**Product brief: low-profile logistics robot**

**Who needs it and why**
- Machine builders want a driverless carrier to fit into their own material-flow systems. It drives under a loaded rack, lifts it, carries it and sets it down.
- About 100 a year. Middle price: cost matters, but downtime costs the user more.

**What it must fit**
- Racks: flat underside 325 mm above the floor, 1,100 x 500 mm, with 800 mm clear between the legs.
- Charging dock: two upward-facing plates, 104 mm between centres, 31 mm above the floor (±5 mm), on a head 150 mm wide that enters under the robot's rear.
- 48 V battery system.

**Load and lift**
- Payload 300 kg, spread evenly.
- Up to 150 kg may stand over one end alone, its centre up to 400 mm above the lifting face. It must not tip, even in a stop.
- Rack feet at least 20 mm off the floor when lifted, in 3 s or less.
- The load stays up without power.

**Size and mass**
- Length up to 1,250 mm; turns on the spot, empty, within a 1,400 mm circle.
- Mass up to 160 kg.
- Ground clearance at least 20 mm.

**Driving**
- 1 m/s with full payload; slopes up to 3%.
- Stops from 1 m/s within 0.6 m, fully laden, on a clean, dry floor.
- Crosses sills of 3 mm, and keeps its drive on floors uneven by 5 mm.

**Duty and environment**
- 8 hours on one charge; charges itself at the dock.
- Dry indoor halls, 5 to 40 °C.

**Safety and service**
- To suit ISO 3691-4: people detected on all sides, an emergency stop within reach at both ends.
- A robot with a dead control system can be pushed away by hand.
- Electronics and battery reachable from above.

The designer's answer:

**What the rack and the load ask**

The rack's underside is at 325 mm and its feet must rise 20 mm, so the lifting faces must start below 325 and end above 345. I set the pads at 309 mm lowered and choose a 40 mm stroke, which ends at 349.

I aimed at an empty mass of 120 kg, but the pieces add up to about 157 kg, 20 kg of ballast among them, so the loads below use 157. Laden, that is 457 kg. I plan stops at 1.4 m/s², which takes 457 x 1.4 = 640 N at the floor.

**Keeping weight on the drive wheels**

Two drive wheels in the middle and four castors let the robot turn on the spot. The question is how the wheels keep their grip.

- Fixed wheels and castors lose: a dip under the middle takes the weight off the drive.
- Sprung drive wheels lose too. Set for the empty robot, at about 480 N for the pair, they brake with 288 N at a grip of 0.6. Set for the laden one, at about 1,210 N, they leave only about 330 N on the empty robot's four castors.

So each side stands on two linked levers without springs. A rocker joins the front castor to the drive wheel. A balance arm runs from the rear castor to a slot in the rocker. The pivots lie 325 mm from the axle and 110 mm from the castors, so the drive wheels take 110/435 = 25% of the body's weight, plus their own. That makes about 27% of the laden robot, or 1,210 N, and it grows with the load. Reckoned with the loads at rest, the stop needs a grip of 640/1,210 = 0.53; I plan with 0.55.

The levers are 12 mm S355 plate, laser-cut, with the bores finished afterwards. A laden castor carries about 820 N. Swivelled inward, its wheels stand 32 + 28 = 60 mm beside the lever's middle. That twists the 32 x 12 mm neck above the castor with 49 N m, or about 41 MPa of shear. Where the lever drops steeply to the pivot, the same moment bends about 35 x 12 mm of plate sideways, to 49,000/840 = 58 MPa at most; the castor's distance along the lever adds about 21 MPa. A stop with 150 kg over one end raises all this by about a quarter. A rubber ring in a slot ends the travel at ±10 mm.

**Wheel drives**

On a 3% slope, accelerating at 0.5 m/s² with 2% rolling resistance, the robot needs 457 x (0.29 + 0.5) + 90 = 451 N. On an 80 mm wheel radius that is 18 N m a wheel. A 1.27 N m servo through a 20:1 planetary gearbox at 90% gives 23 N m, and 3,000 rpm gives 1.26 m/s. The gearbox is rated at 110 N m, and its output bearings carry the wheel. The hub is turned aluminium. Its moulded polyurethane tread fills twelve holes in the rim, so it does not rely on the bond alone.

**Lifting at the two ends**

One platform over the middle would have to share its height with the battery, whose top is at 265 mm under a cover at 292. Two lift beams, one at each end, leave the middle free.

A screw jack under each pad would need four drives kept level, and must be stopped before it runs into its end. I use eccentric cams instead, 80 mm across and 20 mm off centre. Half a turn gives the 40 mm, and at the top the load has no lever to turn them back. One servo drives both camshafts through a worm gearbox and two chains, so the beams cannot get out of step.

Payload, beams and return springs press down with about 3,250 N; at 21.3 mm, the cams' longest lever, that is 69 N m. With friction I estimate 77. The drive gives 1.27 x 100 x 0.4 x 39/17 x 0.95 = 110 N m. The 77 N m twists the 25 mm shaft to 25 MPa, before the keyway's notch effect. At 229:1 the half turn takes 2.3 s. The self-locking worm and a spring brake hold the load.

Each beam runs on two hard-chromed posts in bronze bushes. The pads lie 77 mm outside the cams, so 150 kg tilts a beam with 114 N m, or 0.76 kN at each bush, and up to about 1.2 kN with the cams' side thrust. Each pad stands on a tab of the 8 mm aluminium load plate, its centre 33 mm beyond the tab's root: 735 N bends it to 28 MPa.

**Tipping over one end**

The body stands on its four pivots, 650 mm apart. The pads lie 133 mm outside them, so 150 kg on one end tips with 196 N m at rest. In a 1.4 m/s² stop, with the load raised and its centre 400 mm above the pads, this grows to about 355 N m. I estimate that the body without ballast holds 390 N m. On a 3% descent the load adds another 150 x 9.81 x 0.03 x 0.69 = 30 N m, which would leave next to nothing. So a 10 kg steel block, sawn from 100 x 70 mm flat bar, hangs under each end deck between the guides. The two balance about the body's middle and add 20 x 9.81 x 0.325 = 64 N m, so that it holds 454 N m against 385.

**Frame and covers at 100 a year**

The frame is laser-cut and folded S235, welded. The guides' seats are milled after welding, because weld distortion would bind the posts. Small round parts are turned, and bearing blocks and saddles are milled from aluminium.

The covers are vacuum-formed ABS, 3 mm thick, except for the folded aluminium waist between skirts and hoods; an injection mould of this size would not pay at this volume. Their draft and round corners come from that process. Aluminium bows stiffen the top, held by foam tape that lets the ABS grow and shrink. If someone steps on a cover, the bows land on props of the side rails or on the battery strap.

**Seeing, stopping and charging**

Two bought 270° safety scanners at diagonal corners look out through a slot round the body. Each end has a stop button. A two-channel controller reads them, the wheel speeds and the beam switches.

The battery is a 48 V, 40 Ah lithium iron phosphate pack. Over 8 hours its 1,920 Wh allow 240 W on average. Two sprung copper contacts under the tail give from 25 to 37 mm above the floor, and a rear socket serves for charging by hand.

Servos, gearboxes, castors, chains, bearings, battery, drivers, computer and sensors are bought.

**Cables past moving parts**

The wheel drives' leads rise in free arches of seven cable diameters' radius to a clamp on that wheel's driver, so the rockers' movement does not work the plugs. The hoods' leads lie in clips without slack, so none hangs in the lift. Only the middle cover has a service loop.

**Assembly and service**

Bogies slide in from the sides, and the ballast is screwed on from below. Camshafts, lift drive, beams and electronics go in from above, then the bottom bands, the skirts, the waist, the hoods and the middle cover. The load plates come last, because they overlap the hoods. Lifting the middle cover frees the battery and the sockets of drivers, computer and safety controller. Their rear screws, and the devices on the end decks, need a hood off, which means unscrewing a load plate first.

**Check against the brief**

- *Rack fit:* met. The antennas are highest, at about 314 mm of 325; width is 713 mm of 800, over the main switch.
- *Lift:* met. 24 mm under the rack's feet against 20, less a fraction for pad squeeze and guide play; 2.3 s against 3; held without power.
- *Payload, 300 kg:* not fully shown. The lift gives 110 N m against 77, and castors rated at 200 kg carry 84; the end decks and the levers' welds have to be worked out.
- *150 kg over one end:* to be tested in a stop on a 3% descent, where I estimate that the body holds 454 N m against 385.
- *Length and turning circle:* met, 1,094 and 1,270 mm against 1,250 and 1,400.
- *Mass:* to be weighed. The pieces add up to about 157 kg, only 3 kg under the limit.
- *Ground clearance:* met, 22.5 mm against 20, under the plugs in the floor pan.
- *Speed and slope:* met, 1.26 m/s against 1 and 23 N m against 18.
- *Stop within 0.6 m:* to be tested. Braking takes 0.36 m plus reaction time, and depends on grip.
- *3 mm sill:* missed from rest. Two front castors need about 700 N and the other wheels about 57 to roll, but a grip of 0.6 gives about 725. It needs larger castor wheels, or the buyer's leave to take sills with a run-up.
- *Uneven floor:* met, ±10 mm of wheel travel against 5.
- *Eight hours:* not shown. Of the 240 W, electronics take about 100 and laden rolling 90 before losses; the buyer's duty cycle is missing.
- *5 to 40 °C:* the heat under the covers has to be worked out, then tested.
- *ISO 3691-4:* to be tested. Both ends have a stop button; the scanners look to all sides, except behind a rack's legs.
- *Dock and 48 V:* met, ±6 mm of height against ±5.
- *Pushing by hand:* to be tested. A key opens both wheel brakes from the battery's standby output.
- *Access from above:* met, though only part of the electronics comes out without taking a hood off.
- *Cost:* not costed.

One weak spot I don't accept unguarded: the load plates' tabs and narrow rims close to within 1 mm of the hoods, and the tabs can crush a hand. So the safety controller lets the lift run only while the scanners' fields, cut out round the rack's legs, are clear; if someone enters them, it takes the torque off and applies the brakes. Before release, a trial under a rack must show that nobody can reach the tabs from the shadow behind a leg.

Two weak spots stay open. The covers are no walkway; the buyer must say if that will do. The long chain must be renewed once its tensioning shoe has taken up 8.5 mm, 0.5% of its length, so its life has to be worked out.

design.py (build123d, millimetres) builds the pieces and their assembly, and ends with product, the parts list, where each made piece names the folder of its shop programs. Its other words: bodies: what moves as one, the first standing still; joins: how the copies of a body hold; joints: a tree, each at 0 in the pose drawn; stops: copies that meet at the end of a range; loops: pins that close a linkage; couples: gears, screws, belts and cables; followers: pushed along until they touch; rolls: how it runs on the floor; springs: their two ends; cables: drawn only; order: each copy with the way it comes from, and how far; show: about six seconds of the product at work; along: threaded on before the wire is fixed; carries: the load of its use; yearly: how many are made in a year; spec: the ratings, loads, sizes and flows of such a product; drives: what moves each axis; tools: tool points with their payload. Part 1 of 4:

FILE: design.py
"""Low under-load mobile robot: two drive wheels and four castors on linked bogies, and two cam-lifted load plates.

x runs across, y along the body (the front is -y), z up. The rear end is the front end turned half round.
"""

import math
from functools import cache

from build123d import *


# ---------------------------------------------------------------- covers
WALL = 3  # formed ABS
HOOD_CORE = (300, 485)  # centres of the hood's corner radii
HOOD_TOP, HOOD_CREASE, HOOD_RIM = 292, 220, 204
HOOD_TOP_R, SHOULDER, LIP_DRAFT = 11, 30, 4  # the shoulder leans 30 degrees from upright
SEAM_Y, SEAM_GAP = 213, 1
SKIRT_CORE = (309, 500)
SKIRT_TOP, SKIRT_RIM, SKIRT_R, SKIRT_DRAFT = 157, 74, 47, 3
BAND_FOOT, BAND_R = 28, 30
LEDGE = (614, 498)  # what the flanges of a skirt or a band leave open, from the middle of the robot
ARCH_R, ARCH_TOP = 92, 55  # wheel arch, and its half width at the ledge
SLIT_Z, SLIT_H, SLIT_RUN, SLIT_END_R, SLIT_DEEP = 102, 6, 50, 16, 5  # corner light slits
WAIST_X, WAIST_Y, WAIST_TOP, WAIST_DECK_R = 300, 490, 206, 29
COVER_SCREW_OUT, COVER_BRACKET_OUT, COVER_BRACKET_W, COVER_BRACKET_T = 60, 70, 30, 5
COVER_HOLE = 6.6  # round M5, with room for the scatter of frame and covers
LIMITER_D, LIMITER_HOLE = 8, 10  # steel sleeves through the ABS take the screws' clamping force
COVER_BRACKET_X, WAIST_TIP_SCREW = 160, (330, 415)
SKIRT_NUT_HOLE = 6.9  # for broaching nuts M5
COVER_BRACKET_Y, COVER_BRACKET_Z = 215, (122, 135)
LEG_W, LEG_FOOT, LEG_Z, LEG_END_X, LEG_SLOT = 30, 26, 192, 52, 7  # the slots set the top covers 1 below the load plates
BOW_W, BOW_H, BOW_Y, RIB_Y = 42, 36, (-244, 244, 160), 24  # a step of 800 N bends a bow or the rib to 77 MPa
BOND, BOND_TAPE = 0.5, (540, 30)  # an elastic bond line lets a top cover grow and shrink: foam tape on bows and rib, polyurethane glue on the stop pockets' flanges
BOND_Z = HOOD_TOP - WALL - BOND
PROP_W, PROP_HEAD, PROP_GAP = 16, (46, 10), 1  # props of the side rails end this far under them, and take that step
SHALLOW_BOW_H, SHALLOW_BOW_Y = 16, -160  # this one lands on the battery's strap
RECESS, RECESS_Z, POCKET_LIP, POCKET_WALL = 44, 249, 1.2, 4
SENSOR_X, SENSOR_Z, SENSOR_BACK = 268, 252, 504
STOP_X, STOP_BACK = -207, 482
STOP_LEG_T, STOP_LEG_FOOT, STOP_FLANGE, STOP_SCREW_X, INSERT_D, INSERT_L = 10, 163, 32, 15, 5, 8  # what backs a stop button's pocket
DOCK_NOTCH = (176, 42)  # width, and height above the floor, of the dock's way through the rear band
PANEL_T, PANEL_Z = 1.5, 253
SWITCH_PANEL, SWITCH_SCREWS, SWITCH_WINDOW = (176, 50), (166, 41), (152, 38)
SWITCHES = {"selector": (-54, 22), "key": (-12, 16), "main": (22, 22), "reset": (63, 12)}  # place along the panel, barrel
BUTTON_PANEL, BUTTON_SCREWS, BUTTON_WINDOW, BUTTON_X, BUTTON_PITCH = (104, 56), (94, 46), (82, 32), -120, 27
DISPLAY, DISPLAY_SCREWS, DISPLAY_WINDOW, DISPLAY_X = (112, 64), (103, 52), (90, 50), 168
ANTENNA_X, ANTENNA_Z, ANTENNA_SPLAY = 45, 238, 13

# ---------------------------------------------------------------- load plates
PLATE, PLATE_T, PLATE_Y, PLATE_Z = (570, 160), 8, 345, 293
BRIGHT_SCREWS = [(x, y) for x in (-266, -239) for y in (-63, 63)]
BLACK_SCREWS = [(x, y) for x in (190, 226, 262) for y in (-28, 28)]
PAD, PAD_R, PAD_T, PAD_X, PAD_OUT = (80, 70), 22, 8, 152, 113

# ---------------------------------------------------------------- frame
THIN, SHEET, THICK = 2, 3, 6  # sheet and plate thicknesses
THICK_BEND = 8
RAIL_X, RAIL_TOP, FRAME_END = 254, 200, 452  # RAIL_X: the rails' inner faces
PAN_Z, PAN_T, PAN_END = 24, 4, 245
DECK_Z, DECK_START, DECK_LIP = 100, 237, 160
BAY_X, BAY_Y, BAY_Z, BAY_R = 203, 390, 119, 18  # the frame's corners are open beyond and below these, for the castors; no finger passes over a castor's shelf
EYE_X, EYE_Z, EYE_D, EYE_R = 95, 168, 22, 22  # four eyes to lift or tow the robot by
VENT_W, VENT_PITCH = 8, 18  # too narrow for a finger
BALLAST, BALLAST_Y, BALLAST_SCREWS, BALLAST_SCREW_L, BALLAST_BORE = (184, 100, 70), 301, (160, 40), 50, 11  # 10 kg of flat bar under each end deck, between the guides
RAIL_VENTS = [(s * y, z) for s in (1, -1) for y, z in ((140, 66), (128, 158), (286, 150))]  # the middle of each row of six
FLOOR, DECK, RAIL_OUT = PAN_Z + PAN_T, DECK_Z + THICK, RAIL_X + THICK
CASTOR_X, CASTOR_Y, CASTOR_HOLES, CASTOR_PLATE_T, CASTOR_D, CASTOR_TRAIL = 248, 435, (60, 60), 6, 75, 28
CASTOR_Z, CASTOR_SWEEP = 100, 74  # its height, and the radius that it needs to swivel in

# ---------------------------------------------------------------- drive wheels and bogies
# Each side stands on two levers: a rocker from the front castor to the drive wheel, and a balance arm from the rear castor to a slot in the rocker.
# The drive wheels so carry 31% of the empty robot and 27% of the laden one, on a level or an uneven floor: a stop at 1.4 m/s2 needs a grip of 0.55.
# The body stands on the four pivots, and with its ballast holds 454 N m about either pair. 150 kg on one plate's pads tips with 196 N m at rest,
# and with 355 N m in that stop if its centre is 400 above them.
WHEEL_D, WHEEL_W, WHEEL_X, TREAD = 160, 50, 290, 8  # WHEEL_X: inner face
AXLE_Z = WHEEL_D / 2
ROCKER_X, ROCKER_T, PIVOT_Y, PIVOT_Z, PIVOT_BORE, WHEEL_TRAVEL = 274, 12, 325, 58, 20, 10
ROCK = math.degrees(math.asin(WHEEL_TRAVEL / PIVOT_Y))
GEARBOX_L, GEARBOX_PILOT, GEARBOX_PCD, GEARBOX_RATIO, AXLE_D = 110, 80, 100, 20, 20  # size 90 planetary flange
SERVO_PILOT, SERVO_PCD, SERVO_SHAFT, SERVO_FLANGE_T, SERVO_KEY_Z = 50, 70, 14, 8, 18  # 60 mm servo flange
HUB_BOSS, HUB_BORE_L = 2, 36.5
STOP_PIN_Y, STOP_RING_D, STOP_SLOT_W = -66, 18, 20
PIVOT_BOSS, NECK_H, NECK_GAP, FOOT_L, CASTOR_SHELF_T = 24, 32, 8, 38, 8
ROCKER_HOLES, ARM_HOLES = (20, (125, 75), (277, 63), 5), (24, (140, 141), (280, 79), 5)  # lightening holes: size, first, last, count
LINK_Z, LINK_ROLLER, LINK_STUD, LINK_SLOT, LINK_SLIDE = 146, 22, 10, 22.2, 8  # a KR22 cam follower and its slot
LINK_T, LINK_H, LINK_RELIEF, NOSE_Y, NOSE_H = 10, 28, 1.5, (62, 120), 46  # the lug that carries it, and the arm's nose
LINK_BOSS_D, LINK_BOSS_H = 17, 1  # the follower's seat, which keeps its nut off the end of the thread
HOUSING_L, HOUSING_PILOT, HOUSING_PCD, BUSH_D, BUSH_FLANGE_T = 83, 36, 52, 26, 3  # guides and pivots share one housing
PIN_D, POST_D = 19.96, 19.86  # in bushes of 20: f7, and c9 so that two posts joined by a beam cannot bind
WASHER_T, LARGE_WASHER_T, WIDE_WASHER_T, LOCK_T = 4, 2, 1, {8: 2.5, 10: 2.5, 12: 2.5}  # end washers, large washers M6 and M5, and wedge-lock pairs

# ---------------------------------------------------------------- lift
CHAIN_PITCH, ROLLER_D, TOOTH_W, HUB_L = 9.525, 6.35, 5.3, 28  # ISO 606 06B-1
TIMING_TEETH, TIMING_LINKS, WHEEL_TEETH, PINION_TEETH, DRIVE_LINKS = 22, 182, 39, 17, 72
CHAIN_SLACK = 1  # the timing chain is that much longer than its way round the sprockets
SHAFT_Y, SHAFT_Z, SHAFT_D = ((TIMING_LINKS - TIMING_TEETH) * CHAIN_PITCH - CHAIN_SLACK) / 4, 172, 25
CAM_X, CAM_W, CAM_D, CAM_BORE, THROW = 137, 20, 80, 25.03, 20  # the bore is F7 on the bearing seats' k5
STROKE, OVERTRAVEL = 2 * THROW, 1.5  # the upper stop lies that far beyond the cams' reach, so that they cannot jam on it
SLEEVE_L, BEARING_W, BEARING_D, BLOCK_W, BLOCK_FOOT, BLOCK_BOLT = 12, 15, 52, 20, 15, 45  # bearings 6205
DOWEL_D, DOWEL_L, DOWEL_AT, DOWEL_PRESS, DOWEL_SLIP = 4, 14, 22, 3.98, 4.05  # pressed into the deck, a slip fit in the block
BEARING_X = CAM_X + CAM_W + SLEEVE_L
SPROCKET_X = BEARING_X + BEARING_W + SLEEVE_L
STACK_END = SPROCKET_X + HUB_L
SHAFT_END = STACK_END - 0.5  # the end washers clamp the stack, not the shaft
KEYS = [(CAM_X + CAM_W / 2 + 0.5, 18), (SHAFT_END - 25 / 2, 25)]  # middle and length, DIN 6885 8 x 7
FOLLOWER_D, POST_X, POST_Y, SADDLE_W, SOCKET_DEEP = 30, 121, 305, 30, 28
FOLLOWER_Z = SHAFT_Z - THROW + (CAM_D + FOLLOWER_D) / 2
SPOT_FACE_D, SPOT_FACE = 68, 0.5  # the guides' seats are milled after welding
GUIDE_Z = DECK - SPOT_FACE
SADDLE_Z = GUIDE_Z + HOUSING_L + BUSH_FLANGE_T + 0.2
SADDLE_BOSS_H, SADDLE_SCREWS = 42, (350, 378, 406)
SEAT_FLANGE, SEAT_SPIGOT, SEAT_L, SEAT_T, SCRAPER_T = 32, 26, 20, 3, 2  # what a return spring stands between
SCRAPER_Z = GUIDE_Z - THICK - BUSH_FLANGE_T
POST_FOOT = SCRAPER_Z - 2 * SCRAPER_T - STROKE - OVERTRAVEL
RETURN_D, RETURN_WIRE, RETURN_COILS, RETURN_FREE, RETURN_FITTED = 30.5, 1.8, 7, 83, SCRAPER_Z - SCRAPER_T - POST_FOOT + SEAT_L
BEAM_SWITCH_Y, BEAM_SWITCH_GAP, SWITCH_BRACKET_Z, SWITCH_BRACKET_W, SWITCH_BRACKET_X, SWITCH_SCREW_X = 352, 1.5, 160, 24, 103, 86
BEAM, BEAM_H, BEAM_T, BEAM_GAP = (560, 152), 43, 4, 2
WORM_X, WORM_FOOT, WORM_CENTRES, WORM_INPUT, WORM_W, WORM_BOLTS, WORM_RATIO = 124, 60, 50, 80, 92, (56, 80), 100
WORM_SHAFT_L, PINION_KEY = 50, 25  # a size 50 gearbox's output shaft is 25 x 50, with a key of 8
VANE_T, VANE_TAB, VANE_SWITCH, SWITCH_HOLE = 3, 7.8, 35, 12.4  # the tab in the keyway times the vane to the cams within 0.6 degrees
VANE_FACE = STACK_END - SLEEVE_L
GUARD_SCREWS, GUARD_SCREW_Z, GUARD_TOP, TRAY_TOP = (-280, 280), 193, 222.5, 211.5
TRAY_W, ROOF_X, ROOF_Y, ROOF_Z, ROOF_HEM = 32, 186, 120, 243, 26  # from ROOF_Y on, the tray's inner edge rises into a roof over the drive chain
GUARD_END, TIE_SLOT, TIE_Y = 430, (3, 6), (-400, -240, -80, 80, 240, 400)
SHOE_Y, SHOE_W, SHOE_SCREW, SHOE_SCREW_Z, SHOE_FLAT = -155, 42, 22, 116, 20
SHOE_TRAVEL, SHOE_LIFT = 50, 17  # how far the shoe can lift the slack run, and how far it lifts a new one

# ---------------------------------------------------------------- electrics
SCANNER_AT, SCANNER_HEAD, BEZEL_SCREW = (306, -497), 50, (32, 19)  # BEZEL_SCREW: along and across the diagonal
SCANNER_HOLES, SCANNER_SCREW_Z, SCANNER_PLAY = 24, 137, 2  # the covers leave the scanner that much room to be levelled in
SCANNER_BRACKET_Z, CRADLE_T, CRADLE_FINGER = 122, 15, 6
JACKS, JACK_D, JACK_PITCH, JACK_L, JACK_KEY, JACK_RIM = [(203, -469), (247, -469), (243, -510)], 12, 1, 14, 7, 13  # a sixth of a turn tilts the scan plane 0.2 degrees
BATTERY, BATTERY_AT, STRAP_W, STRAP_SCREW = (360, 144, 235), (15, -139), 50, 13
CUSHION, CUSHION_X = (50, 50, 3.5), 148  # sponge 5 thick, squeezed by 30%
SHELF_X, SHELF_Y, SHELF_Z, SHELF_FOOT = (-200, -98), (-60, 98), 162, 20  # it stays beside the drives' sockets
SHELF_LEG_X, SHELF_SCREW_X, SHELF_ACCESS = -172, (-158, -120), 8  # the power leads pass beside its legs
DRIVER, DRIVER_X, DRIVER_Y = (42, 126, 80), (-49, 1, 51), 160
CONVERTER, CONVERTER_Y = (44, 126, 80), 331
COMPUTER, COMPUTER_AT = (48, 110, 106), (-174, 168)
SAFETY, SAFETY_AT = (68, 110, 58), (-110, 168)
ROUTER, ROUTER_AT = (68, 84, 28), (-12, 272)
BOARD, BOARD_T, BOARD_AT, STANDOFF_L = (140, 100), 1.6, (-149, 22), 10
BOARD_HOLES = [(x, y) for x in (-65, 0, 65) for y in (-45, 45)]
CAMERA, CAMERA_AT, CAMERA_WINDOW = (44, 44, 44), (0, -400), 40  # it reads from 104 above the floor
CONTACTOR_AT, CONTACTOR_HOLES, FUSE, FUSE_AT = (-35, -300), 68, (44, 48, 28), (50, -306)
PRECHARGE, PRECHARGE_Y = (28, 70, 30), -253
JUNCTION, COVER_PLUG = (80, 34, 22), (25, 34, 14)
HOOD_JUNCTION_AT, MIDDLE_JUNCTION_AT = (272, 255), (20, 92)  # y and z on a hood's right shoulder, x and y under the middle cover
LOOM_Y, LOOM_DEEP, LOOM_PITCH, SWITCH_LOOM_Y = 460, 11, 4.8, 60  # the covers' own leads lie in clips, that far under the wall
END_CLIP_X, SIDE_CLIP_Y, MIDDLE_CLIP_X = (215, 105, -100), 375, 170
EAR, EAR_T = 7, 4  # mounting holes of the bought boxes lie this far beyond their cases
FLOOR_BRACKET_Z, FLOOR_SCREW_X, FLOOR_SCREW_Z, FLOOR_DEVICE_Y = 55, 18, 135, 475
CHARGE_Z, CHARGE_SETTING = 71, 4  # the charging block's top, and how far the bracket's slots raise or lower it
CHARGE_BLOCK, CONTACT, CONTACT_R, CONTACT_X, CONTACT_OFFSET = (156, 52, 33), (36, 44, 18), 6, 52, 8  # block and contacts lie that far behind the springs
CONTACT_TRAVEL, CONTACT_PROUD, CONTACT_RAMP = 12, 1, 30  # a contact's face gives from 25 to 37 above the floor, for a dock at 31; its rear is ramped
CONTACT_SPRING_D, CONTACT_WIRE, CONTACT_COILS, CONTACT_FREE, CONTACT_FITTED, CONTACT_SEAT = 14, 1.2, 7, 38, 26, 8
CONTACT_SLEEVE_D, CONTACT_SCREW_L, CONTACT_NUT_H, LUG_T = 9, 60, 4.7, 2  # the screw clamps metal only

UP, DOWN, LEFT, RIGHT, REAR, FRONT = (0, 0, 1), (0, 0, -1), (1, 0, 0), (-1, 0, 0), (0, 1, 0), (0, -1, 0)
ON_BASE = (Align.CENTER, Align.CENTER, Align.MIN)
UNDER = (Align.CENTER, Align.CENTER, Align.MAX)
SIDES = (1, -1)  # left, right
ENDS = (Location(), Rot(0, 0, 180))  # front, rear
CLEAR = {3: 3.4, 4: 4.5, 5: 5.5, 6: 6.6, 8: 9, 10: 11}  # clearance holes
CLINCH_HOLE, STANDOFF_HOLE = 5.4, 4.2  # self-clinching nuts M4 and standoffs M3
BREAK = 0.5  # lead-in chamfers
SUNK_HEAD = 2.24  # ISO 10642: head over thread diameter


# ================================================================ helpers
def tan(degrees):
    return math.tan(math.radians(degrees))


def at(point, way=UP, x=None):
    """A place whose z points along way."""
    return Location(Plane(point, x_dir=x, z_dir=way))


def grid(size, centre=(0, 0)):
    return [(centre[0] + i * size[0] / 2, centre[1] + j * size[1] / 2) for i in (-1, 1) for j in (-1, 1)]


def square(pcd, centre=(0, 0)):
    """Four holes on a circle, at 45 degrees."""
    return grid((pcd / math.sqrt(2),) * 2, centre)


def ears(size, centre=(0, 0)):
    return [(centre[0], centre[1] + s * (size[1] / 2 + EAR)) for s in SIDES]


def outline(corners):
    """A face through corners (x, y) or (x, y, radius)."""
    points, arcs = [Vector(c[0], c[1]) for c in corners], []
    for k, corner in enumerate(corners):
        here, radius = points[k], corner[2] if len(corner) > 2 else 0
        a, b = (points[k - 1] - here).normalized(), (points[(k + 1) % len(points)] - here).normalized()
        half = math.radians(a.get_angle(b)) / 2
        arcs.append([here + a * radius / math.tan(half), here + (a + b).normalized() * radius * (1 / math.sin(half) - 1), here + b * radius / math.tan(half)] if radius else [here])
    edges = []
    for arc, following in zip(arcs, arcs[1:] + arcs[:1]):
        if len(arc) == 3:
            edges.append(Edge.make_three_point_arc(*arc))
        if (arc[-1] - following[0]).length > 1e-6:
            edges.append(Edge.make_line(arc[-1], following[0]))
    face = Face(Wire(edges))
    return face if face.normal_at().Z > 0 else -face


def beside(corners, gap):
    """The line that runs gap to the left of corners, with its radii grown or shrunk to suit."""
    points = [Vector(c[0], c[1]) for c in corners]
    lefts = [(b - a).normalized().rotate(Axis.Z, 90) for a, b in zip(points, points[1:])]
    line = []
    for corner, point, a, b in zip(corners, points, lefts[:1] + lefts, lefts + lefts[-1:]):
        moved = point + (a + b) * gap / (1 + a.dot(b))
        line.append((moved.X, moved.Y, corner[2] - math.copysign(1, a.cross(b).Z) * gap if len(corner) > 2 else 0))
    return line


def folded(points, thickness, radius):
    """Section of a bent sheet with that inside radius: one face follows points, the metal lies to its left."""
    corners = [points[0]]
    for a, b, c in zip(points, points[1:], points[2:]):
        turns_left = (Vector(*b) - Vector(*a)).cross(Vector(*c) - Vector(*b)).Z > 0
        corners.append((*b, radius + thickness * turns_left))
    corners.append(points[-1])
    return outline(corners + beside(corners, thickness)[::-1])


def turned(profile):
    """A body of revolution about z through (radius, z)."""
    return Solid.revolve(Plane.XZ * outline(profile), 360, Axis.Z)


def stepped(steps):
    """A shaft or bore about z through (diameter, from, to), in rising order."""
    return turned([(0, steps[0][1]), *[p for d, z0, z1 in steps for p in ((d / 2, z0), (d / 2, z1))], (0, steps[-1][2])])


def blind(d, depth, thread=0, point=140):
    """A hole from z = 0 downward that ends in the drill's point; tapped M d for the length thread, if given."""
    core = (d - {4: 0.7, 5: 0.8, 6: 1, 8: 1.2}[d]) / 2 if thread else d / 2
    mouth = [(d / 2, 0), (d / 2, -thread), (core, -thread)] if thread else [(core, 0)]
    return turned([(0, 0), *mouth, (core, -depth), (0, -depth - core / tan(point / 2))])


def loaf(core, line):
    """A cover's body: the section line (out from the corner centres, z), carried round the rectangle core."""
    face = Plane.XZ * outline([(0, line[0][1]), *line, (0, line[-1][1])])
    low, high = sorted((line[0][1], line[-1][1]))
    with BuildPart(mode=Mode.PRIVATE) as body:
        parts = [Solid.make_box(2 * core[0], 2 * core[1], high - low, Plane((-core[0], -core[1], low)))]
        for k, (i, j) in enumerate(((1, 1), (-1, 1), (-1, -1), (1, -1))):
            corner = Vector(i * core[0], j * core[1])
            section = face.moved(Location(corner, 90 * k))
            parts.append(Solid.revolve(section, 90, Axis(corner, UP)))
            parts.append(Solid.extrude(section, Vector(0, -2 * core[1 - k % 2]).rotate(Axis.Z, 90 * k)))
        add(parts)
    return body.part


def slab(y0, y1, z0, z1):
    return Solid.make_box(1000, y1 - y0, z1 - z0, Plane((-500, y0, z0)))


def round_corner(section, run):
    """A section (out from the skirt's corner centre, z) carried round that corner and on for run each way."""
    face = Plane.XZ * section
    with BuildPart(mode=Mode.PRIVATE) as body:
        add([Solid.revolve(face, 90, Axis.Z), Solid.extrude(face, (0, -run, 0)), Solid.extrude(face.rotate(Axis.Z, 90), (-run, 0, 0))])
    return body.part


# ================================================================ covers
def shoulder_r(z):
    return HOOD_TOP_R + (HOOD_TOP - z) * tan(SHOULDER)


def skirt_r(z):
    return SKIRT_R - (z - SKIRT_RIM) * tan(SKIRT_DRAFT)


def on_end(x, z):
    """A place on the rear shoulder, z out of it and y up the slope."""
    return at((x, HOOD_CORE[1] + shoulder_r(z), z), (0, 1, tan(SHOULDER)), RIGHT)


ON_SIDE = at((HOOD_CORE[0] + shoulder_r(PANEL_Z), 0, PANEL_Z), (1, 0, tan(SHOULDER)), REAR)
ON_BUTTONS, ON_DISPLAY, ON_SOCKET = on_end(BUTTON_X, PANEL_Z), on_end(DISPLAY_X, PANEL_Z), on_end(0, PANEL_Z)
ON_ANTENNAS = [on_end(s * ANTENNA_X, ANTENNA_Z) * Rot(0, 0, s * ANTENNA_SPLAY) for s in SIDES]
ON_SCANNER = Location((*SCANNER_AT, 0), -45)  # x along the diagonal, outward
CORNERS = [Location((i * SKIRT_CORE[0], j * SKIRT_CORE[1], 0), a) for i, j, a in ((1, -1, 270), (-1, -1, 180), (-1, 1, 90), (1, 1, 0))]
OVERRUN = 12  # the forming tools run on past the trim lines


def inside(line, wall):
    """The face that lies wall inside a cover's section, which runs from its rim to its flat."""
    rises = line[-1][1] > line[0][1]
    return beside(line, wall if rises else -wall)


@cache
def hood_body(wall=0):
    foot = HOOD_RIM - OVERRUN
    line = [(shoulder_r(HOOD_CREASE) + (HOOD_CREASE - foot) * tan(LIP_DRAFT), foot), (shoulder_r(HOOD_CREASE), HOOD_CREASE, 8), (HOOD_TOP_R, HOOD_TOP, 6), (1, HOOD_TOP)]
    return loaf(HOOD_CORE, inside(line, wall))


@cache
def skirt_body(wall=0):
    foot = SKIRT_RIM - OVERRUN
    return loaf(SKIRT_CORE, inside([(skirt_r(foot), foot), (skirt_r(SKIRT_TOP), SKIRT_TOP, 6), (1, SKIRT_TOP)], wall))


@cache
def band_body(wall=0):
    lean = (SKIRT_R - BAND_R) / (SKIRT_RIM - BAND_FOOT)
    return loaf(SKIRT_CORE, inside([(SKIRT_R + OVERRUN * lean, SKIRT_RIM + OVERRUN), (BAND_R, BAND_FOOT, 6), (1, BAND_FOOT)], wall))


def window_at(x):
    return at((x, -STOP_BACK, RECESS_Z), FRONT, LEFT)


BEAM_OPENING = (BEAM[0] + 2 * BEAM_GAP, BEAM[1] + 2 * BEAM_GAP)
WINDOW, WINDOW_R = RECESS + 2 * POCKET_LIP + 0.8, 4.5  # round corners


@cache
def hood_shell():
    """What both hoods share, as the front one: the opening for the lift beam and the windows of the two sensor pockets."""
    with BuildPart() as hood:
        add(hood_body())
        add(hood_body(WALL), mode=Mode.SUBTRACT)
        add(slab(-600, -SEAM_Y - SEAM_GAP / 2, HOOD_RIM, HOOD_TOP + 1), mode=Mode.INTERSECT)
        with BuildSketch(Plane.XY.offset(HOOD_TOP)):
            with Locations((0, -PLATE_Y)):
                RectangleRounded(*BEAM_OPENING, WINDOW_R)
        extrude(amount=-2 * WALL, mode=Mode.SUBTRACT)
    return hood.part - [pocket_window(s * SENSOR_X) for s in SIDES]


def pocket_window(x):
    with BuildPart(mode=Mode.PRIVATE) as window:
        with BuildSketch(Plane(window_at(x))):
            RectangleRounded(WINDOW, WINDOW, WINDOW_R)
        extrude(amount=80)
    return window.part


def make_front_hood():
    with BuildPart() as hood:
        add(hood_shell())
        add(pocket_window(STOP_X), mode=Mode.SUBTRACT)
    return hood.part


REAR_WINDOWS = [(BUTTON_X, BUTTON_WINDOW), (DISPLAY_X, DISPLAY_WINDOW)]
REAR_HOLES = [*[(ON_BUTTONS * Pos(*p), CLEAR[3]) for p in grid(BUTTON_SCREWS)], *[(ON_DISPLAY * Pos(*p), CLEAR[3]) for p in grid(DISPLAY_SCREWS)],
              *[(place, 6.5) for place in ON_ANTENNAS], (ON_SOCKET, 22.3)]  # 6.5: SMA bulkhead


def make_rear_hood():
    with BuildPart() as hood:
        add(hood_shell() - pocket_window(-STOP_X), rotation=(0, 0, 180))
        for x, size in REAR_WINDOWS:
            with BuildSketch(Plane(on_end(x, PANEL_Z))):
                RectangleRounded(*size, WINDOW_R)
            extrude(amount=2 * WALL, both=True, mode=Mode.SUBTRACT)
        for place, d in REAR_HOLES:
            with Locations(place):
                Cylinder(d / 2, 4 * WALL, mode=Mode.SUBTRACT)
    return hood.part


def make_middle_cover():
    with BuildPart() as cover:
        add(hood_body())
        add(hood_body(WALL), mode=Mode.SUBTRACT)
        add(slab(SEAM_GAP / 2 - SEAM_Y, SEAM_Y - SEAM_GAP / 2, HOOD_RIM, HOOD_TOP + 1), mode=Mode.INTERSECT)
        with BuildSketch(Plane(ON_SIDE)):
            RectangleRounded(*SWITCH_WINDOW, WINDOW_R)
            with Locations(*grid(SWITCH_SCREWS)):
                Circle(CLEAR[3] / 2)
        extrude(amount=2 * WALL, both=True, mode=Mode.SUBTRACT)
    return cover.part


def pocket(back, thickness, hole, hole_z):
    """A square recess that is bonded behind a window of the front hood; its lip lines the window."""
    plane = Plane((0, -back, RECESS_Z), LEFT, FRONT)
    with BuildPart() as lip:
        with BuildSketch(plane):
            RectangleRounded(RECESS + 2 * POCKET_LIP, RECESS + 2 * POCKET_LIP, WINDOW_R)
        extrude(amount=80)
        add(hood_body(), mode=Mode.INTERSECT)
    with BuildPart() as cup:
        with BuildSketch(plane.offset(-thickness)):
            RectangleRounded(RECESS + 2 * POCKET_WALL, RECESS + 2 * POCKET_WALL, 6)
        extrude(amount=80)
        add(hood_body(WALL), mode=Mode.INTERSECT)
        add(lip.part)
        with BuildSketch(plane):
            RectangleRounded(RECESS, RECESS, WINDOW_R - POCKET_LIP)
        extrude(amount=80, mode=Mode.SUBTRACT)
        with Locations(at((0, -back, hole_z), FRONT)):
            Cylinder(hole / 2, 4 * thickness, mode=Mode.SUBTRACT)
    return cup.part


def make_sensor_pocket():
    return pocket(SENSOR_BACK, THIN, 18.4, SENSOR_Z)


STOP_INSERTS = [at((s * STOP_SCREW_X, THIN - WAIST_Y, LEG_Z), FRONT) for s in SIDES]


def make_stop_pocket():
    """A blow on the button goes down a leg that is screwed to the waist wall, and along a flange that is bonded, in shear, under the hood's top."""
    wall, floor, roof, top = THIN - WAIST_Y, RECESS_Z - RECESS / 2, RECESS_Z + RECESS / 2, BOND_Z
    back, tip = wall + STOP_LEG_T, wall + STOP_FLANGE
    cup = pocket(STOP_BACK, POCKET_WALL, 22.3, RECESS_Z)  # IEC 60947-5-1 panel hole
    with BuildPart() as holder:
        add(cup)
        with BuildSketch(Plane.YZ):
            add(outline([(wall, STOP_LEG_FOOT, 2), (back, STOP_LEG_FOOT, 4), (back, floor), (wall, floor)]))
            add(outline([(wall, roof), (back, roof), (back, top - WALL, 3), (tip, top - WALL), (tip, top), (wall, top)]))
        extrude(amount=RECESS / 2 + POCKET_WALL, both=True)
        with Locations(*STOP_INSERTS):
            Hole(INSERT_D / 2, STOP_LEG_T)
    return holder.part


COVER_SCREWS = [p for s in SIDES for p in ((s * COVER_BRACKET_X, -FRAME_END - COVER_SCREW_OUT), (s * (RAIL_OUT + COVER_SCREW_OUT), -COVER_BRACKET_Y))]
SKIRT_NUTS = [(s * WAIST_TIP_SCREW[0], -WAIST_TIP_SCREW[1]) for s in SIDES]
BEZEL_SCREWS = [ON_SCANNER * Pos(BEZEL_SCREW[0], s * BEZEL_SCREW[1]) for s in SIDES]
SLIT_PATH = skirt_r(SLIT_Z) - SLIT_DEEP + SLIT_END_R  # the slit ends in arcs centred this far out


def ledge_opening(notches, radius):
    """What is open inside the flange of a skirt or a band, with round notches for a scanner or the castors."""
    x, y = LEDGE[0] / 2, LEDGE[1]
    with BuildSketch(mode=Mode.PRIVATE) as opening:
        add(outline([(-x, 0), (-x, -y, 9), (x, -y, 9), (x, 0)]))
        with Locations(*notches):
            Circle(radius)
    return opening.sketch


SKIRT_OPENING, BAND_OPENING = ledge_opening([SCANNER_AT], SCANNER_HEAD / 2 + SCANNER_PLAY + 1), ledge_opening([(s * CASTOR_X, -CASTOR_Y) for s in SIDES], CASTOR_SWEEP)


def make_skirt():
    with BuildPart() as slit:
        add(round_corner(outline([(SLIT_PATH - SLIT_END_R, 0), (SLIT_PATH, 0), (SLIT_PATH, SLIT_H), (SLIT_PATH - SLIT_END_R, SLIT_H)]), SLIT_RUN))
        with Locations((SLIT_PATH, -SLIT_RUN), (-SLIT_RUN, SLIT_PATH)):
            Cylinder(SLIT_END_R, SLIT_H, align=ON_BASE)
    with BuildPart() as skirt:
        add(skirt_body())
        add(skirt_body(WALL), mode=Mode.SUBTRACT)
        add(slab(-600, -ARCH_TOP, SKIRT_RIM, SKIRT_TOP + 1), mode=Mode.INTERSECT)
        with BuildSketch(Plane.YZ):  # wheel arches
            with Locations((0, AXLE_Z)):
                Circle(ARCH_R)
            Rectangle(2 * ARCH_R, AXLE_Z, align=(Align.CENTER, Align.MIN))
        extrude(amount=400, both=True, mode=Mode.SUBTRACT)
        with BuildSketch(Plane.XY.offset(SKIRT_TOP)):
            add(SKIRT_OPENING)
            for d, holes in ((LIMITER_HOLE, COVER_SCREWS), (SKIRT_NUT_HOLE, SKIRT_NUTS), (CLEAR[3], BEZEL_SCREWS)):
                with Locations(*holes):
                    Circle(d / 2)
        extrude(amount=-WALL - 0.5, mode=Mode.SUBTRACT)
        with Locations(*[corner * Pos(0, 0, SLIT_Z - SLIT_H / 2) for corner in CORNERS[:2]]):
            add(slit.part, mode=Mode.SUBTRACT)
    return skirt.part


def make_bottom_band():
    with BuildPart() as band:
        add(band_body())
        add(band_body(WALL), mode=Mode.SUBTRACT)
        add(slab(-600, -ARCH_R, BAND_FOOT - 1, SKIRT_RIM - SEAM_GAP), mode=Mode.INTERSECT)
        with BuildSketch(Plane.XY.offset(BAND_FOOT)):
            add(BAND_OPENING)
            with Locations(*COVER_SCREWS):
                Circle(LIMITER_HOLE / 2)
        extrude(amount=WALL, mode=Mode.SUBTRACT)
    return band.part


def make_rear_band():
    """The dock's plates come in under its notch."""
    plain = make_bottom_band()
    with BuildPart() as band:
        add(plain)
        with Locations((0, -LEDGE[1], 0)):
            Box(DOCK_NOTCH[0], 2 * SKIRT_R, DOCK_NOTCH[1], align=ON_BASE, mode=Mode.SUBTRACT)
    return band.part


GUIDE_BACK = skirt_r(SLIT_Z) - WALL - 2


def make_light_guide():
    """A smoked, translucent tongue that fills a corner slit, on a flange that is bonded inside the skirt."""
    inner = [(skirt_r(z) - WALL - 0.05, z) for z in (SLIT_Z - 9, SLIT_Z + 9)]
    low, high, face = SLIT_Z - SLIT_H / 2 + 0.25, SLIT_Z + SLIT_H / 2 - 0.25, skirt_r(SLIT_Z) - 0.5
    with BuildPart() as guide:
        add(round_corner(outline([(GUIDE_BACK, inner[0][1]), *inner, (GUIDE_BACK, inner[1][1])]), SLIT_RUN + SLIT_END_R))
        add(round_corner(outline([(GUIDE_BACK, low), (face, low), (face, high), (GUIDE_BACK, high)]), SLIT_RUN + 4))
    return guide.part


STRIP_RUN, STRIP_W, STRIP_T, STRIP_BACK = SLIT_RUN + 10, 8, 2, GUIDE_BACK - 3.5


def make_light_carrier():
    """A channel that is bonded behind a light guide. The strip is stuck on its floor, and shines outward."""
    half = [(STRIP_BACK, STRIP_W / 2 + 2), (GUIDE_BACK, STRIP_W / 2 + 2), (GUIDE_BACK, STRIP_W / 2 + 4.5), (STRIP_BACK - 1.5, STRIP_W / 2 + 4.5)]
    with BuildPart() as carrier:
        add(round_corner(outline([(r, SLIT_Z + z) for r, z in half] + [(r, SLIT_Z - z) for r, z in half[::-1]]), STRIP_RUN))
    return carrier.part


WAIST_DECK_X, WAIST_DECK_Y, SCANNER_GAP = SKIRT_CORE[0] + WAIST_DECK_R, SKIRT_CORE[1] + WAIST_DECK_R, 33
WAIST_MITRE = 21  # the deck is cut back along the scanner's bezel
CEILING_X, CEILING_R, DRIVER_HOLE = 343, 34, 11  # the slot's ceiling keeps hands out of the hood; the waist screws are driven through it
WAIST_MIDDLE = (SKIRT_TOP + WAIST_TOP) / 2


def waist_plan(deck, ceiling, screws):
    """A waist piece as seen from above: the outline of its deck in the lower half, and that of its ceiling in the upper."""
    with BuildPart(mode=Mode.PRIVATE) as plan:
        for corners, hole, rise in ((deck, COVER_HOLE, -30), (ceiling, DRIVER_HOLE, 30)):
            with BuildSketch(Plane.XY.offset(WAIST_MIDDLE)) as level:
                add(outline(corners))
                with Locations(*screws):
                    Circle(hole / 2, mode=Mode.SUBTRACT)
            extrude(level.sketch, amount=rise)
    return plan.part


def make_waist_side():
    """Deck, wall and ceiling of the scanner slot along the left side."""
    near, far, root, end = SCANNER_AT[1] + SCANNER_GAP, WAIST_Y - THIN - 0.3, WAIST_X + 4, WAIST_Y + 2.5
    rear = [(root, end), (root, far), (0, far)]
    with BuildPart() as waist:
        with BuildSketch(Plane.XZ):
            add(folded([(CEILING_X, WAIST_TOP), (WAIST_X - THIN, WAIST_TOP), (WAIST_X - THIN, SKIRT_TOP), (WAIST_DECK_X, SKIRT_TOP)], THIN, THIN))
        extrude(amount=600, both=True)
        add(waist_plan([(0, near), (WAIST_DECK_X - WAIST_MITRE, near), (WAIST_DECK_X, near - WAIST_MITRE), (WAIST_DECK_X, end), *rear],
                       [(0, near), (root, near), (root, -end), (CEILING_X, -end), (CEILING_X, end), *rear],
                       [(x, s * y) for x, y in ((RAIL_OUT + COVER_SCREW_OUT, COVER_BRACKET_Y), WAIST_TIP_SCREW) for s in SIDES]), mode=Mode.INTERSECT)
        with BuildSketch(Plane.YZ):
            with Locations((0, AXLE_Z)):  # the wheel rises through here
                RectangleRounded(2 * ARCH_TOP, 2 * (ARCH_R + 8), 10)
            with Locations(*[(y, LEG_Z) for y in (*BOW_Y, SHALLOW_BOW_Y)]):
                SlotOverall(LEG_SLOT, CLEAR[4], rotation=90)
        extrude(amount=400, mode=Mode.SUBTRACT)
    return waist.part


def make_waist_end():
    """Deck, wall and ceiling of the scanner slot across the front. It has the slots of both ends."""
    near, root, tip = SCANNER_AT[0] - SCANNER_GAP, -WAIST_Y - 3, -WAIST_DECK_Y
    right = [(-WAIST_X, root), (-WAIST_X, 0), (near, 0)]
    with BuildPart() as waist:
        with BuildSketch(Plane.YZ):
            add(folded([(-WAIST_DECK_Y, SKIRT_TOP), (THIN - WAIST_Y, SKIRT_TOP), (THIN - WAIST_Y, WAIST_TOP), (tip, WAIST_TOP)], THIN, THIN))
        extrude(amount=400, both=True)
        add(waist_plan([(near, tip + WAIST_MITRE), (near + WAIST_MITRE, tip), (-WAIST_DECK_X, tip, WAIST_DECK_R), (-WAIST_DECK_X, root), *right],
                       [(near, root), (CEILING_X, root), (CEILING_X, tip, CEILING_R), (-CEILING_X, tip, CEILING_R), (-CEILING_X, root), *right],
                       [(s * COVER_BRACKET_X, -FRAME_END - COVER_SCREW_OUT) for s in SIDES]), mode=Mode.INTERSECT)
        with BuildSketch(Plane.XZ):
            with Locations(*[(s * x, LEG_Z) for s in SIDES for x in (LEG_END_X, STOP_X - STOP_SCREW_X, STOP_X + STOP_SCREW_X)]):
                SlotOverall(LEG_SLOT, CLEAR[4], rotation=90)
        extrude(amount=600, mode=Mode.SUBTRACT)
    return waist.part


def make_hood_leg():
    """Bonded under a hood and screwed through the waist wall; the wall's inner face is x = 0."""
    with BuildPart() as leg:
        with BuildSketch(Plane.XZ):
            add(folded([(0, LEG_Z - 10), (0, HOOD_TOP - WALL), (-LEG_FOOT, HOOD_TOP - WALL)], THIN, THIN))
        extrude(amount=LEG_W / 2, both=True)
        with Locations(at((0, 0, LEG_Z), LEFT)):
            Cylinder(CLINCH_HOLE / 2, 4 * THIN, mode=Mode.SUBTRACT)
    return leg.part


def bow(height, legs=True):
    """A channel that is bonded across under a top cover; its legs are screwed through the waist walls."""
    half, top, bottom, side = WAIST_X - THIN, BOND_Z, HOOD_TOP - WALL - height, BOW_W / 2
    with BuildPart() as channel:
        with BuildSketch(Plane.YZ):
            add(folded([(side, bottom), (side, top), (-side, top), (-side, bottom)], THIN, THIN))
        extrude(amount=half - 10 if legs else RAIL_OUT + 10, both=True)
        if legs:
            with BuildSketch(Plane.XZ):
                add(folded([(half, LEG_Z - 10), (half, top), (-half, top), (-half, LEG_Z - 10)], THIN, THIN))
            extrude(amount=LEG_W / 2, both=True)
            with Locations(at((0, 0, LEG_Z), LEFT)):
                Hole(CLINCH_HOLE / 2)
    return channel.part


def make_hood_bow():
    return bow(BOW_H)


def make_shallow_bow():
    return bow(SHALLOW_BOW_H)


def make_cover_rib():
    return bow(BOW_H, legs=False)


def make_bonding_tape():
    with BuildPart() as tape:
        with BuildSketch(Plane.XY.offset(BOND_Z)):
            Rectangle(*BOND_TAPE)
        extrude(amount=BOND)
    return tape.part


def make_cover_bracket():
    """Carries skirt and waist on its upper arm and the bottom band under its lower one; the frame's face is x = 0."""
    low, high = BAND_FOOT + WALL, SKIRT_TOP - WALL
    with BuildPart() as bracket:
        with BuildSketch(Plane.XZ):
            add(folded([(COVER_BRACKET_OUT, high), (0, high), (0, low), (COVER_BRACKET_OUT, low)], COVER_BRACKET_T, COVER_BRACKET_T))
        extrude(amount=COVER_BRACKET_W / 2, both=True)
        with Locations((COVER_SCREW_OUT, 0)):
            Cylinder(5 / 2, 2 * SKIRT_TOP, mode=Mode.SUBTRACT)  # M5
        with Locations(*[at((0, 0, z), LEFT) for z in COVER_BRACKET_Z]):
            Cylinder(CLEAR[5] / 2, 4 * COVER_BRACKET_T, mode=Mode.SUBTRACT)
    return bracket.part


def make_scanner_bezel():
    centre = (SKIRT_CORE[0] - SCANNER_AT[0]) * math.sqrt(2)
    with BuildPart() as bezel:
        with BuildSketch():
            with Locations((centre, 0)):
                Circle(skirt_r(SKIRT_TOP) - 2)
            with Locations((-8, 0)):
                Rectangle(80, SCANNER_HEAD + 10, align=(Align.MIN, Align.CENTER), mode=Mode.INTERSECT)
            Circle(SCANNER_HEAD / 2 + SCANNER_PLAY, mode=Mode.SUBTRACT)
            with Locations(*[(BEZEL_SCREW[0], s * BEZEL_SCREW[1]) for s in SIDES]):
                Circle(CLEAR[3] / 2, mode=Mode.SUBTRACT)
        extrude(amount=PANEL_T)
    return bezel.part


def panel(size, screws, holes):
    with BuildPart() as plate:
        with BuildSketch():
            RectangleRounded(*size, 3)
            with Locations(*grid(screws)):
                Circle(CLEAR[3] / 2, mode=Mode.SUBTRACT)
            for x, barrel in holes:
                with Locations((x, 0)):
                    Circle((barrel + 0.3) / 2, mode=Mode.SUBTRACT)
        extrude(amount=PANEL_T)
    return plate.part


def make_switch_panel():
    return panel(SWITCH_PANEL, SWITCH_SCREWS, SWITCHES.values())


def make_button_panel():
    return panel(BUTTON_PANEL, BUTTON_SCREWS, [(k * BUTTON_PITCH, 16) for k in (-1, 0, 1)])


# ================================================================ load plates and lift beams
SADDLE_HOLES = [(s * POST_X, PLATE_Y - y) for s in SIDES for y in SADDLE_SCREWS]
RELIEF_D, RELIEF_DEEP = 12, 4  # room for the saddle screws' heads


def make_load_plate():
    x, y, tip = PLATE[0] / 2, PLATE[1] / 2, -PAD_OUT - PAD[1] / 2
    tabs = [p for c in (-PAD_X, PAD_X) for p in ((c - PAD[0] / 2, -y, 6), (c - PAD[0] / 2, tip, PAD_R), (c + PAD[0] / 2, tip, PAD_R), (c + PAD[0] / 2, -y, 6))]
    with BuildPart() as plate:
        with BuildSketch():
            add(outline([(-x, -y, 3), *tabs, (x, -y, 3), (x, y, 3), (-x, y, 3)]))
        extrude(amount=PLATE_T)
        with Locations(*[(*p, PLATE_T) for p in BRIGHT_SCREWS + BLACK_SCREWS]):
            CounterSinkHole(CLEAR[4] / 2, SUNK_HEAD * 4 / 2, counter_sink_angle=90)
        with Locations(*SADDLE_HOLES):
            Cylinder(RELIEF_D / 2, RELIEF_DEEP, align=ON_BASE, mode=Mode.SUBTRACT)
    return plate.part


PAD_EDGE = 3


def make_pad():
    with BuildPart() as pad:
        with BuildSketch():
            RectangleRounded(*PAD, PAD_R)
        extrude(amount=PAD_T)
        fillet(pad.edges().group_by(Axis.Z)[-1], PAD_EDGE)
    return pad.part


BEAM_WINDOWS = [(0, 196, 110), (-205, 110, 90)]  # middle and size


def make_lift_beam():
    """A tray, open downward, whose walls close the hood's opening when it is raised. Its top is z = 0."""
    corner = 2 * BEAM_T + 2  # relief where the bends meet
    with BuildPart() as beam:
        for plane, half, run in ((Plane.YZ, BEAM[1] / 2, BEAM[0] / 2), (Plane.XZ, BEAM[0] / 2, BEAM[1] / 2)):
            with BuildSketch(plane):
                add(folded([(half, -BEAM_H), (half, 0), (-half, 0), (-half, -BEAM_H)], BEAM_T, BEAM_T))
            extrude(amount=run - corner, both=True)
        with BuildSketch():
            for x, *size in BEAM_WINDOWS:
                with Locations((x, 0)):
                    RectangleRounded(*size, 15)
            for d, holes in ((4, BRIGHT_SCREWS + BLACK_SCREWS), (CLEAR[6], SADDLE_HOLES)):
                with Locations(*holes):
                    Circle(d / 2)
        extrude(amount=-BEAM_T, mode=Mode.SUBTRACT)
    return beam.part


SADDLE_H = PLATE_Z - BEAM_T - SADDLE_Z
FOLLOWER_STUD, FOLLOWER_WEB, NUT_ROOM = 12, 14, 14  # a KR30's stud sits in a reamed hole and is held by a nut
SOCKET_D, SADDLE_THREAD = 20, (16, 20)  # tapped and drilled depths of M6
FOLLOWER_AT = (SHAFT_Y - POST_Y, FOLLOWER_Z - SADDLE_Z)


def nut_recess():
    """Round the follower's nut, open to the saddle's foot and end."""
    x, y = FOLLOWER_AT[0] - NUT_ROOM, FOLLOWER_AT[1] + NUT_ROOM
    return outline([(x, y, NUT_ROOM), (x, y - 50), (x + 70, y - 50), (x + 70, y)])


def make_saddle():
    """Joins a guide post, a cam follower and the beam. The post's axis is y, the follower lies toward +x, its nut toward +z."""
    web, end = SADDLE_SCREWS[0] - POST_Y - 12, SADDLE_SCREWS[-1] - POST_Y + 8
    with BuildPart() as saddle:
        with BuildSketch():
            add(outline([(-18, 0, 4), (FOLLOWER_AT[0] + 16, 0, 10), (end, SADDLE_H - 30, 10), (end, SADDLE_H, 3), (web, SADDLE_H, 3), (web, SADDLE_BOSS_H, 14), (-18, SADDLE_BOSS_H, 4)]))
            with Locations(FOLLOWER_AT):
                Circle(FOLLOWER_STUD / 2, mode=Mode.SUBTRACT)
        extrude(amount=SADDLE_W / 2, both=True)
        extrude(Pos(0, 0, SADDLE_W / 2) * nut_recess(), amount=FOLLOWER_WEB - SADDLE_W, mode=Mode.SUBTRACT)
        with Locations(at((0, 0, 0), REAR)):
            add(turned([(0, 0), (SOCKET_D / 2 + BREAK, 0), (SOCKET_D / 2, BREAK), (SOCKET_D / 2, SOCKET_DEEP), (CLEAR[8] / 2, SOCKET_DEEP), (CLEAR[8] / 2, SADDLE_BOSS_H), (0, SADDLE_BOSS_H)]), mode=Mode.SUBTRACT)
        with Locations(*[at((y - POST_Y, SADDLE_H, 0), REAR) for y in SADDLE_SCREWS]):
            add(blind(6, *SADDLE_THREAD[::-1]), mode=Mode.SUBTRACT)
    return saddle.part


def make_mirrored_saddle():
    with BuildPart() as saddle:
        add(make_saddle())
        mirror(about=Plane.XY, mode=Mode.REPLACE)
    return saddle.part


POST_L = SADDLE_Z + SOCKET_DEEP - POST_FOOT
END_THREAD, END_HOLE = 20, 25  # M8 in the ends of posts, pins and shafts


def tapped_ends(z0, z1):
    return [at((0, 0, z0), DOWN) * blind(8, END_HOLE, END_THREAD), at((0, 0, z1)) * blind(8, END_HOLE, END_THREAD)]

def make_guide_post():
    """Its upper end is a close fit in the saddle."""
    holes, run, seat, neck = tapped_ends(0, POST_L), POST_D / 2, PIN_D / 2, POST_L - SOCKET_DEEP
    with BuildPart() as post:
        add(turned([(0, 0), (run - 1, 0), (run, 1), (run, neck), (seat, neck), (seat, POST_L - 1), (seat - 1, POST_L), (0, POST_L)]))
        add(holes, mode=Mode.SUBTRACT)
    return post.part


def make_scraper_ring():
    """The return spring holds it under the lower bush, where it wipes the post. The bush is z = 0."""
    bore, flange, spigot, top = POST_D / 2 + 0.05, SEAT_FLANGE / 2, SEAT_SPIGOT / 2, 2 * SCRAPER_T
    with BuildPart() as scraper:
        add(turned([(bore + 0.4, 0), (flange - 0.4, 0), (flange, 0.4), (flange, SCRAPER_T), (spigot, SCRAPER_T), (spigot, top - 0.4), (spigot - 0.4, top), (bore + 0.4, top), (bore, top - 0.4), (bore, 0.4)]))
    return scraper.part


SEAT_BORE = 15  # round the end screw's head


def make_spring_seat():
    """A cup on a post's foot, which is z = 0; it is the beam's upper stop too."""
    flange, spigot, top = SEAT_FLANGE / 2, SEAT_SPIGOT / 2, SEAT_L + SEAT_T
    with BuildPart() as seat:
        add(turned([(0, 0), (spigot - 1, 0), (spigot, 1), (spigot, SEAT_L), (flange, SEAT_L), (flange, top - BREAK), (flange - BREAK, top), (0, top)]))
        with Locations((0, 0, top)):
            CounterBoreHole(CLEAR[8] / 2, SEAT_BORE / 2, top - WASHER_T)
    return seat.part


def coil(outside, wire, length):
    """The room that a compression spring fills."""
    with BuildPart() as spring:
        Cylinder(outside / 2, length, align=ON_BASE)
        Hole(outside / 2 - wire)
    return spring.part


def make_return_spring():
    """0.65 N/mm: two of them add 25 N to a lowered beam's weight, and 77 N to a raised one's."""
    return coil(RETURN_D, RETURN_WIRE, RETURN_FITTED)


SWITCH_BRACKET_SCREWS = [(SWITCH_SCREW_X, s * SWITCH_BRACKET_W / 4 - BEAM_SWITCH_Y) for s in SIDES]


def make_switch_bracket():
    """Holds a proximity switch under a saddle, which it sees only when the beam is down."""
    with BuildPart() as bracket:
        with BuildSketch(Plane.XZ.offset(BEAM_SWITCH_Y)):
            add(folded([(SWITCH_SCREW_X - 7, DECK), (SWITCH_BRACKET_X, DECK), (SWITCH_BRACKET_X, SWITCH_BRACKET_Z), (POST_X + 12, SWITCH_BRACKET_Z)], SHEET, SHEET))
        extrude(amount=SWITCH_BRACKET_W / 2, both=True)
        for d, holes in ((CLEAR[4], SWITCH_BRACKET_SCREWS), (SWITCH_HOLE, [(POST_X, -BEAM_SWITCH_Y)])):
            with Locations(*holes):
                Cylinder(d / 2, 2 * SWITCH_BRACKET_Z, align=ON_BASE, mode=Mode.SUBTRACT)
    return bracket.part


HOUSING_FLANGE, HOUSING_FLANGE_T, HOUSING_BARREL = 66, 10, 38


def make_bush_housing():
    """Its flange seats at z = 0; the pilot goes through the plate."""
    bore, pilot, flange, barrel = BUSH_D / 2, (HOUSING_PILOT - 0.3) / 2, HOUSING_FLANGE / 2, HOUSING_BARREL / 2
    with BuildPart() as housing:
        add(turned([(bore + 0.5, -THICK), (pilot - 1, -THICK), (pilot, 1 - THICK), (pilot, 0), (flange - 0.5, 0), (flange, 0.5), (flange, HOUSING_FLANGE_T - 0.5), (flange - 0.5, HOUSING_FLANGE_T),
                    (barrel, HOUSING_FLANGE_T), (barrel, HOUSING_L - 1), (barrel - 1, HOUSING_L), (bore + 0.5, HOUSING_L), (bore, HOUSING_L - 0.5), (bore, 0.5 - THICK)]))
        with Locations(*square(HOUSING_PCD)):
            Hole(6 / 2)  # M6
    return housing.part


SHAFT_MIDDLE, SHAFT_SEAT, SHAFT_SLIP = 30, 25.01, 24.96  # k5 under cams and bearings, f7 under the sprockets
KEY_W, KEY_DEEP, KEYWAY_TO = 8, 4, 15.8
KEYWAYS = [KEYS[0], (KEYS[1][0] + KEY_W / 2, KEYS[1][1] + KEY_W)]  # the outer ones run out of the shaft's ends, so that the vane's tab slides in


def make_camshaft():
    half = [(SHAFT_MIDDLE / 2, CAM_X - 0.5), (SHAFT_MIDDLE / 2 - 0.5, CAM_X), (SHAFT_SEAT / 2, CAM_X), (SHAFT_SEAT / 2, BEARING_X + BEARING_W), (SHAFT_SLIP / 2, BEARING_X + BEARING_W + 1), (SHAFT_SLIP / 2, SHAFT_END - 1), (SHAFT_SLIP / 2 - 1, SHAFT_END), (0, SHAFT_END)]
    holes = tapped_ends(-SHAFT_END, SHAFT_END)
    with BuildPart() as shaft:
        add(turned([(r, -z) for r, z in half[::-1]] + half))
        add(holes, mode=Mode.SUBTRACT)
        with BuildSketch(Plane.YZ.offset(SHAFT_D / 2 - KEY_DEEP)):
            for middle, length in KEYWAYS:
                with Locations((0, middle), (0, -middle)):
                    SlotOverall(length, KEY_W, rotation=90)
        extrude(amount=SHAFT_D / 2, mode=Mode.SUBTRACT)
    return shaft.part


def make_cam():
    """An eccentric; the bore's axis is z, lobe and keyway lie toward +x."""
    with BuildPart() as cam:
        with Locations((THROW, 0)):
            Cylinder(CAM_D / 2, CAM_W, align=ON_BASE)
        Hole(CAM_BORE / 2)
        chamfer(cam.edges().filter_by(GeomType.CIRCLE), BREAK)
        Box(KEYWAY_TO, KEY_W, CAM_W, align=(Align.MIN, Align.CENTER, Align.MIN), mode=Mode.SUBTRACT)
    return cam.part


def ring(outside, bore, length):
    with BuildPart() as part:
        Cylinder(outside / 2, length, align=ON_BASE)
        Hole(bore / 2)
        chamfer(part.edges().filter_by(GeomType.CIRCLE), 0.4)
    return part.part


def make_sleeve():
    return ring(32, 25.2, SLEEVE_L)


def make_vane_sleeve():
    return ring(32, 25.2, VANE_FACE - VANE_T - SPROCKET_X)


PINION_SPACER = WORM_SHAFT_L + 0.5 - HUB_L


def make_pinion_spacer():
    return ring(32, 25.2, PINION_SPACER)


def make_end_washer():
    return ring(32, CLEAR[8], WASHER_T)


def make_vane():
    """The flag lies toward +x, the tab toward -y, like the cams' lobes."""
    with BuildPart() as vane:
        with BuildSketch():
            Circle(19)
            add(outline([(0, -8), (VANE_SWITCH + 9, -8, 3), (VANE_SWITCH + 9, 8, 3), (0, 8)]))
            Circle(25.3 / 2, mode=Mode.SUBTRACT)
            with Locations((0, KEY_DEEP - SHAFT_D / 2 - 0.4)):
                Rectangle(VANE_TAB, 2 * KEY_DEEP, align=(Align.CENTER, Align.MAX))
        extrude(amount=VANE_T)
    return vane.part


# The bearings float: each outer ring slides in an H7 seat and stays off its shoulder, so that no stack of lengths can preload them
BLOCK_R, BLOCK_SHOULDER, BLOCK_SEAT, SEAT_DEEP, DOWEL_HOLE = 34, 46, 52.02, BEARING_W + 0.5, 11


def make_bearing_block():
    """The shaft's axis is z, the foot lies toward -y; the bearing goes in from z = 0."""
    foot, half = DECK - SHAFT_Z, BLOCK_BOLT + 10
    side = [(half, foot), (half, foot + BLOCK_FOOT, 2), (BLOCK_R, foot + BLOCK_FOOT, 5.5), (BLOCK_R, BLOCK_R, BLOCK_R - 4)]
    with BuildPart() as block:
        with BuildSketch():
            add(outline(side + [(-c[0], *c[1:]) for c in side[::-1]]))
        extrude(amount=BLOCK_W)
        add(turned([(0, 0), (BLOCK_SEAT / 2 + BREAK, 0), (BLOCK_SEAT / 2, BREAK), (BLOCK_SEAT / 2, SEAT_DEEP), (BLOCK_SHOULDER / 2, SEAT_DEEP), (BLOCK_SHOULDER / 2, BLOCK_W), (0, BLOCK_W)]), mode=Mode.SUBTRACT)
        with Locations(*[at((s * BLOCK_BOLT, foot, BLOCK_W / 2), REAR) for s in SIDES]):
            Cylinder(CLEAR[5] / 2, BLOCK_FOOT, align=ON_BASE, mode=Mode.SUBTRACT)
        with Locations(*[at((s * DOWEL_AT, foot, BLOCK_W / 2), FRONT) for s in SIDES]):
            add(blind(DOWEL_SLIP, DOWEL_HOLE), mode=Mode.SUBTRACT)
    return block.part


def pitch_r(teeth):
    return CHAIN_PITCH / 2 / math.sin(math.pi / teeth)


def chain_centres(n1, n2, links):
    centres = links * CHAIN_PITCH / 2
    for _ in range(20):
        a = math.asin((pitch_r(n1) - pitch_r(n2)) / centres)
        centres = (links - n1 * (0.5 + a / math.pi) - n2 * (0.5 - a / math.pi)) * CHAIN_PITCH / 2 / math.cos(a)
    return centres


WORM_Z = DECK + WORM_FOOT
DRIVE_CENTRES = chain_centres(WHEEL_TEETH, PINION_TEETH, DRIVE_LINKS)
DRIVE_TILT = math.asin((SHAFT_Z - WORM_Z) / DRIVE_CENTRES)
WORM_Y = SHAFT_Y - DRIVE_CENTRES * math.cos(DRIVE_TILT)
DRIVE_PLANE, TIMING_PLANE = SPROCKET_X + TOOTH_W / 2, -STACK_END + TOOTH_W / 2
CHAIN_H = 8.26
SHOE_TOP = SHAFT_Z - pitch_r(TIMING_TEETH) - CHAIN_H / 2 + SHOE_LIFT


def make_chain_shoe():
    """Pushed up under the timing chain's slack lower run: its travel takes up 8.5 of chain. The screws lie on y = 0 while the chain is new."""
    top, foot, middle = SHOE_TOP - SHOE_SCREW_Z, SHOE_LIFT - SHOE_TRAVEL - 12, SHOE_LIFT - SHOE_TRAVEL / 2
    with BuildPart() as shoe:
        with BuildSketch():
            add(outline([(-36, foot, 3), (36, foot, 3), (36, top - 5, 3), (SHOE_FLAT, top, 30), (-SHOE_FLAT, top, 30), (-36, top - 5, 3)]))
            with Locations((-SHOE_SCREW, middle), (SHOE_SCREW, middle)):
                SlotCenterToCenter(SHOE_TRAVEL, 9, rotation=90, mode=Mode.SUBTRACT)
        extrude(amount=SHOE_W)
    return shoe.part
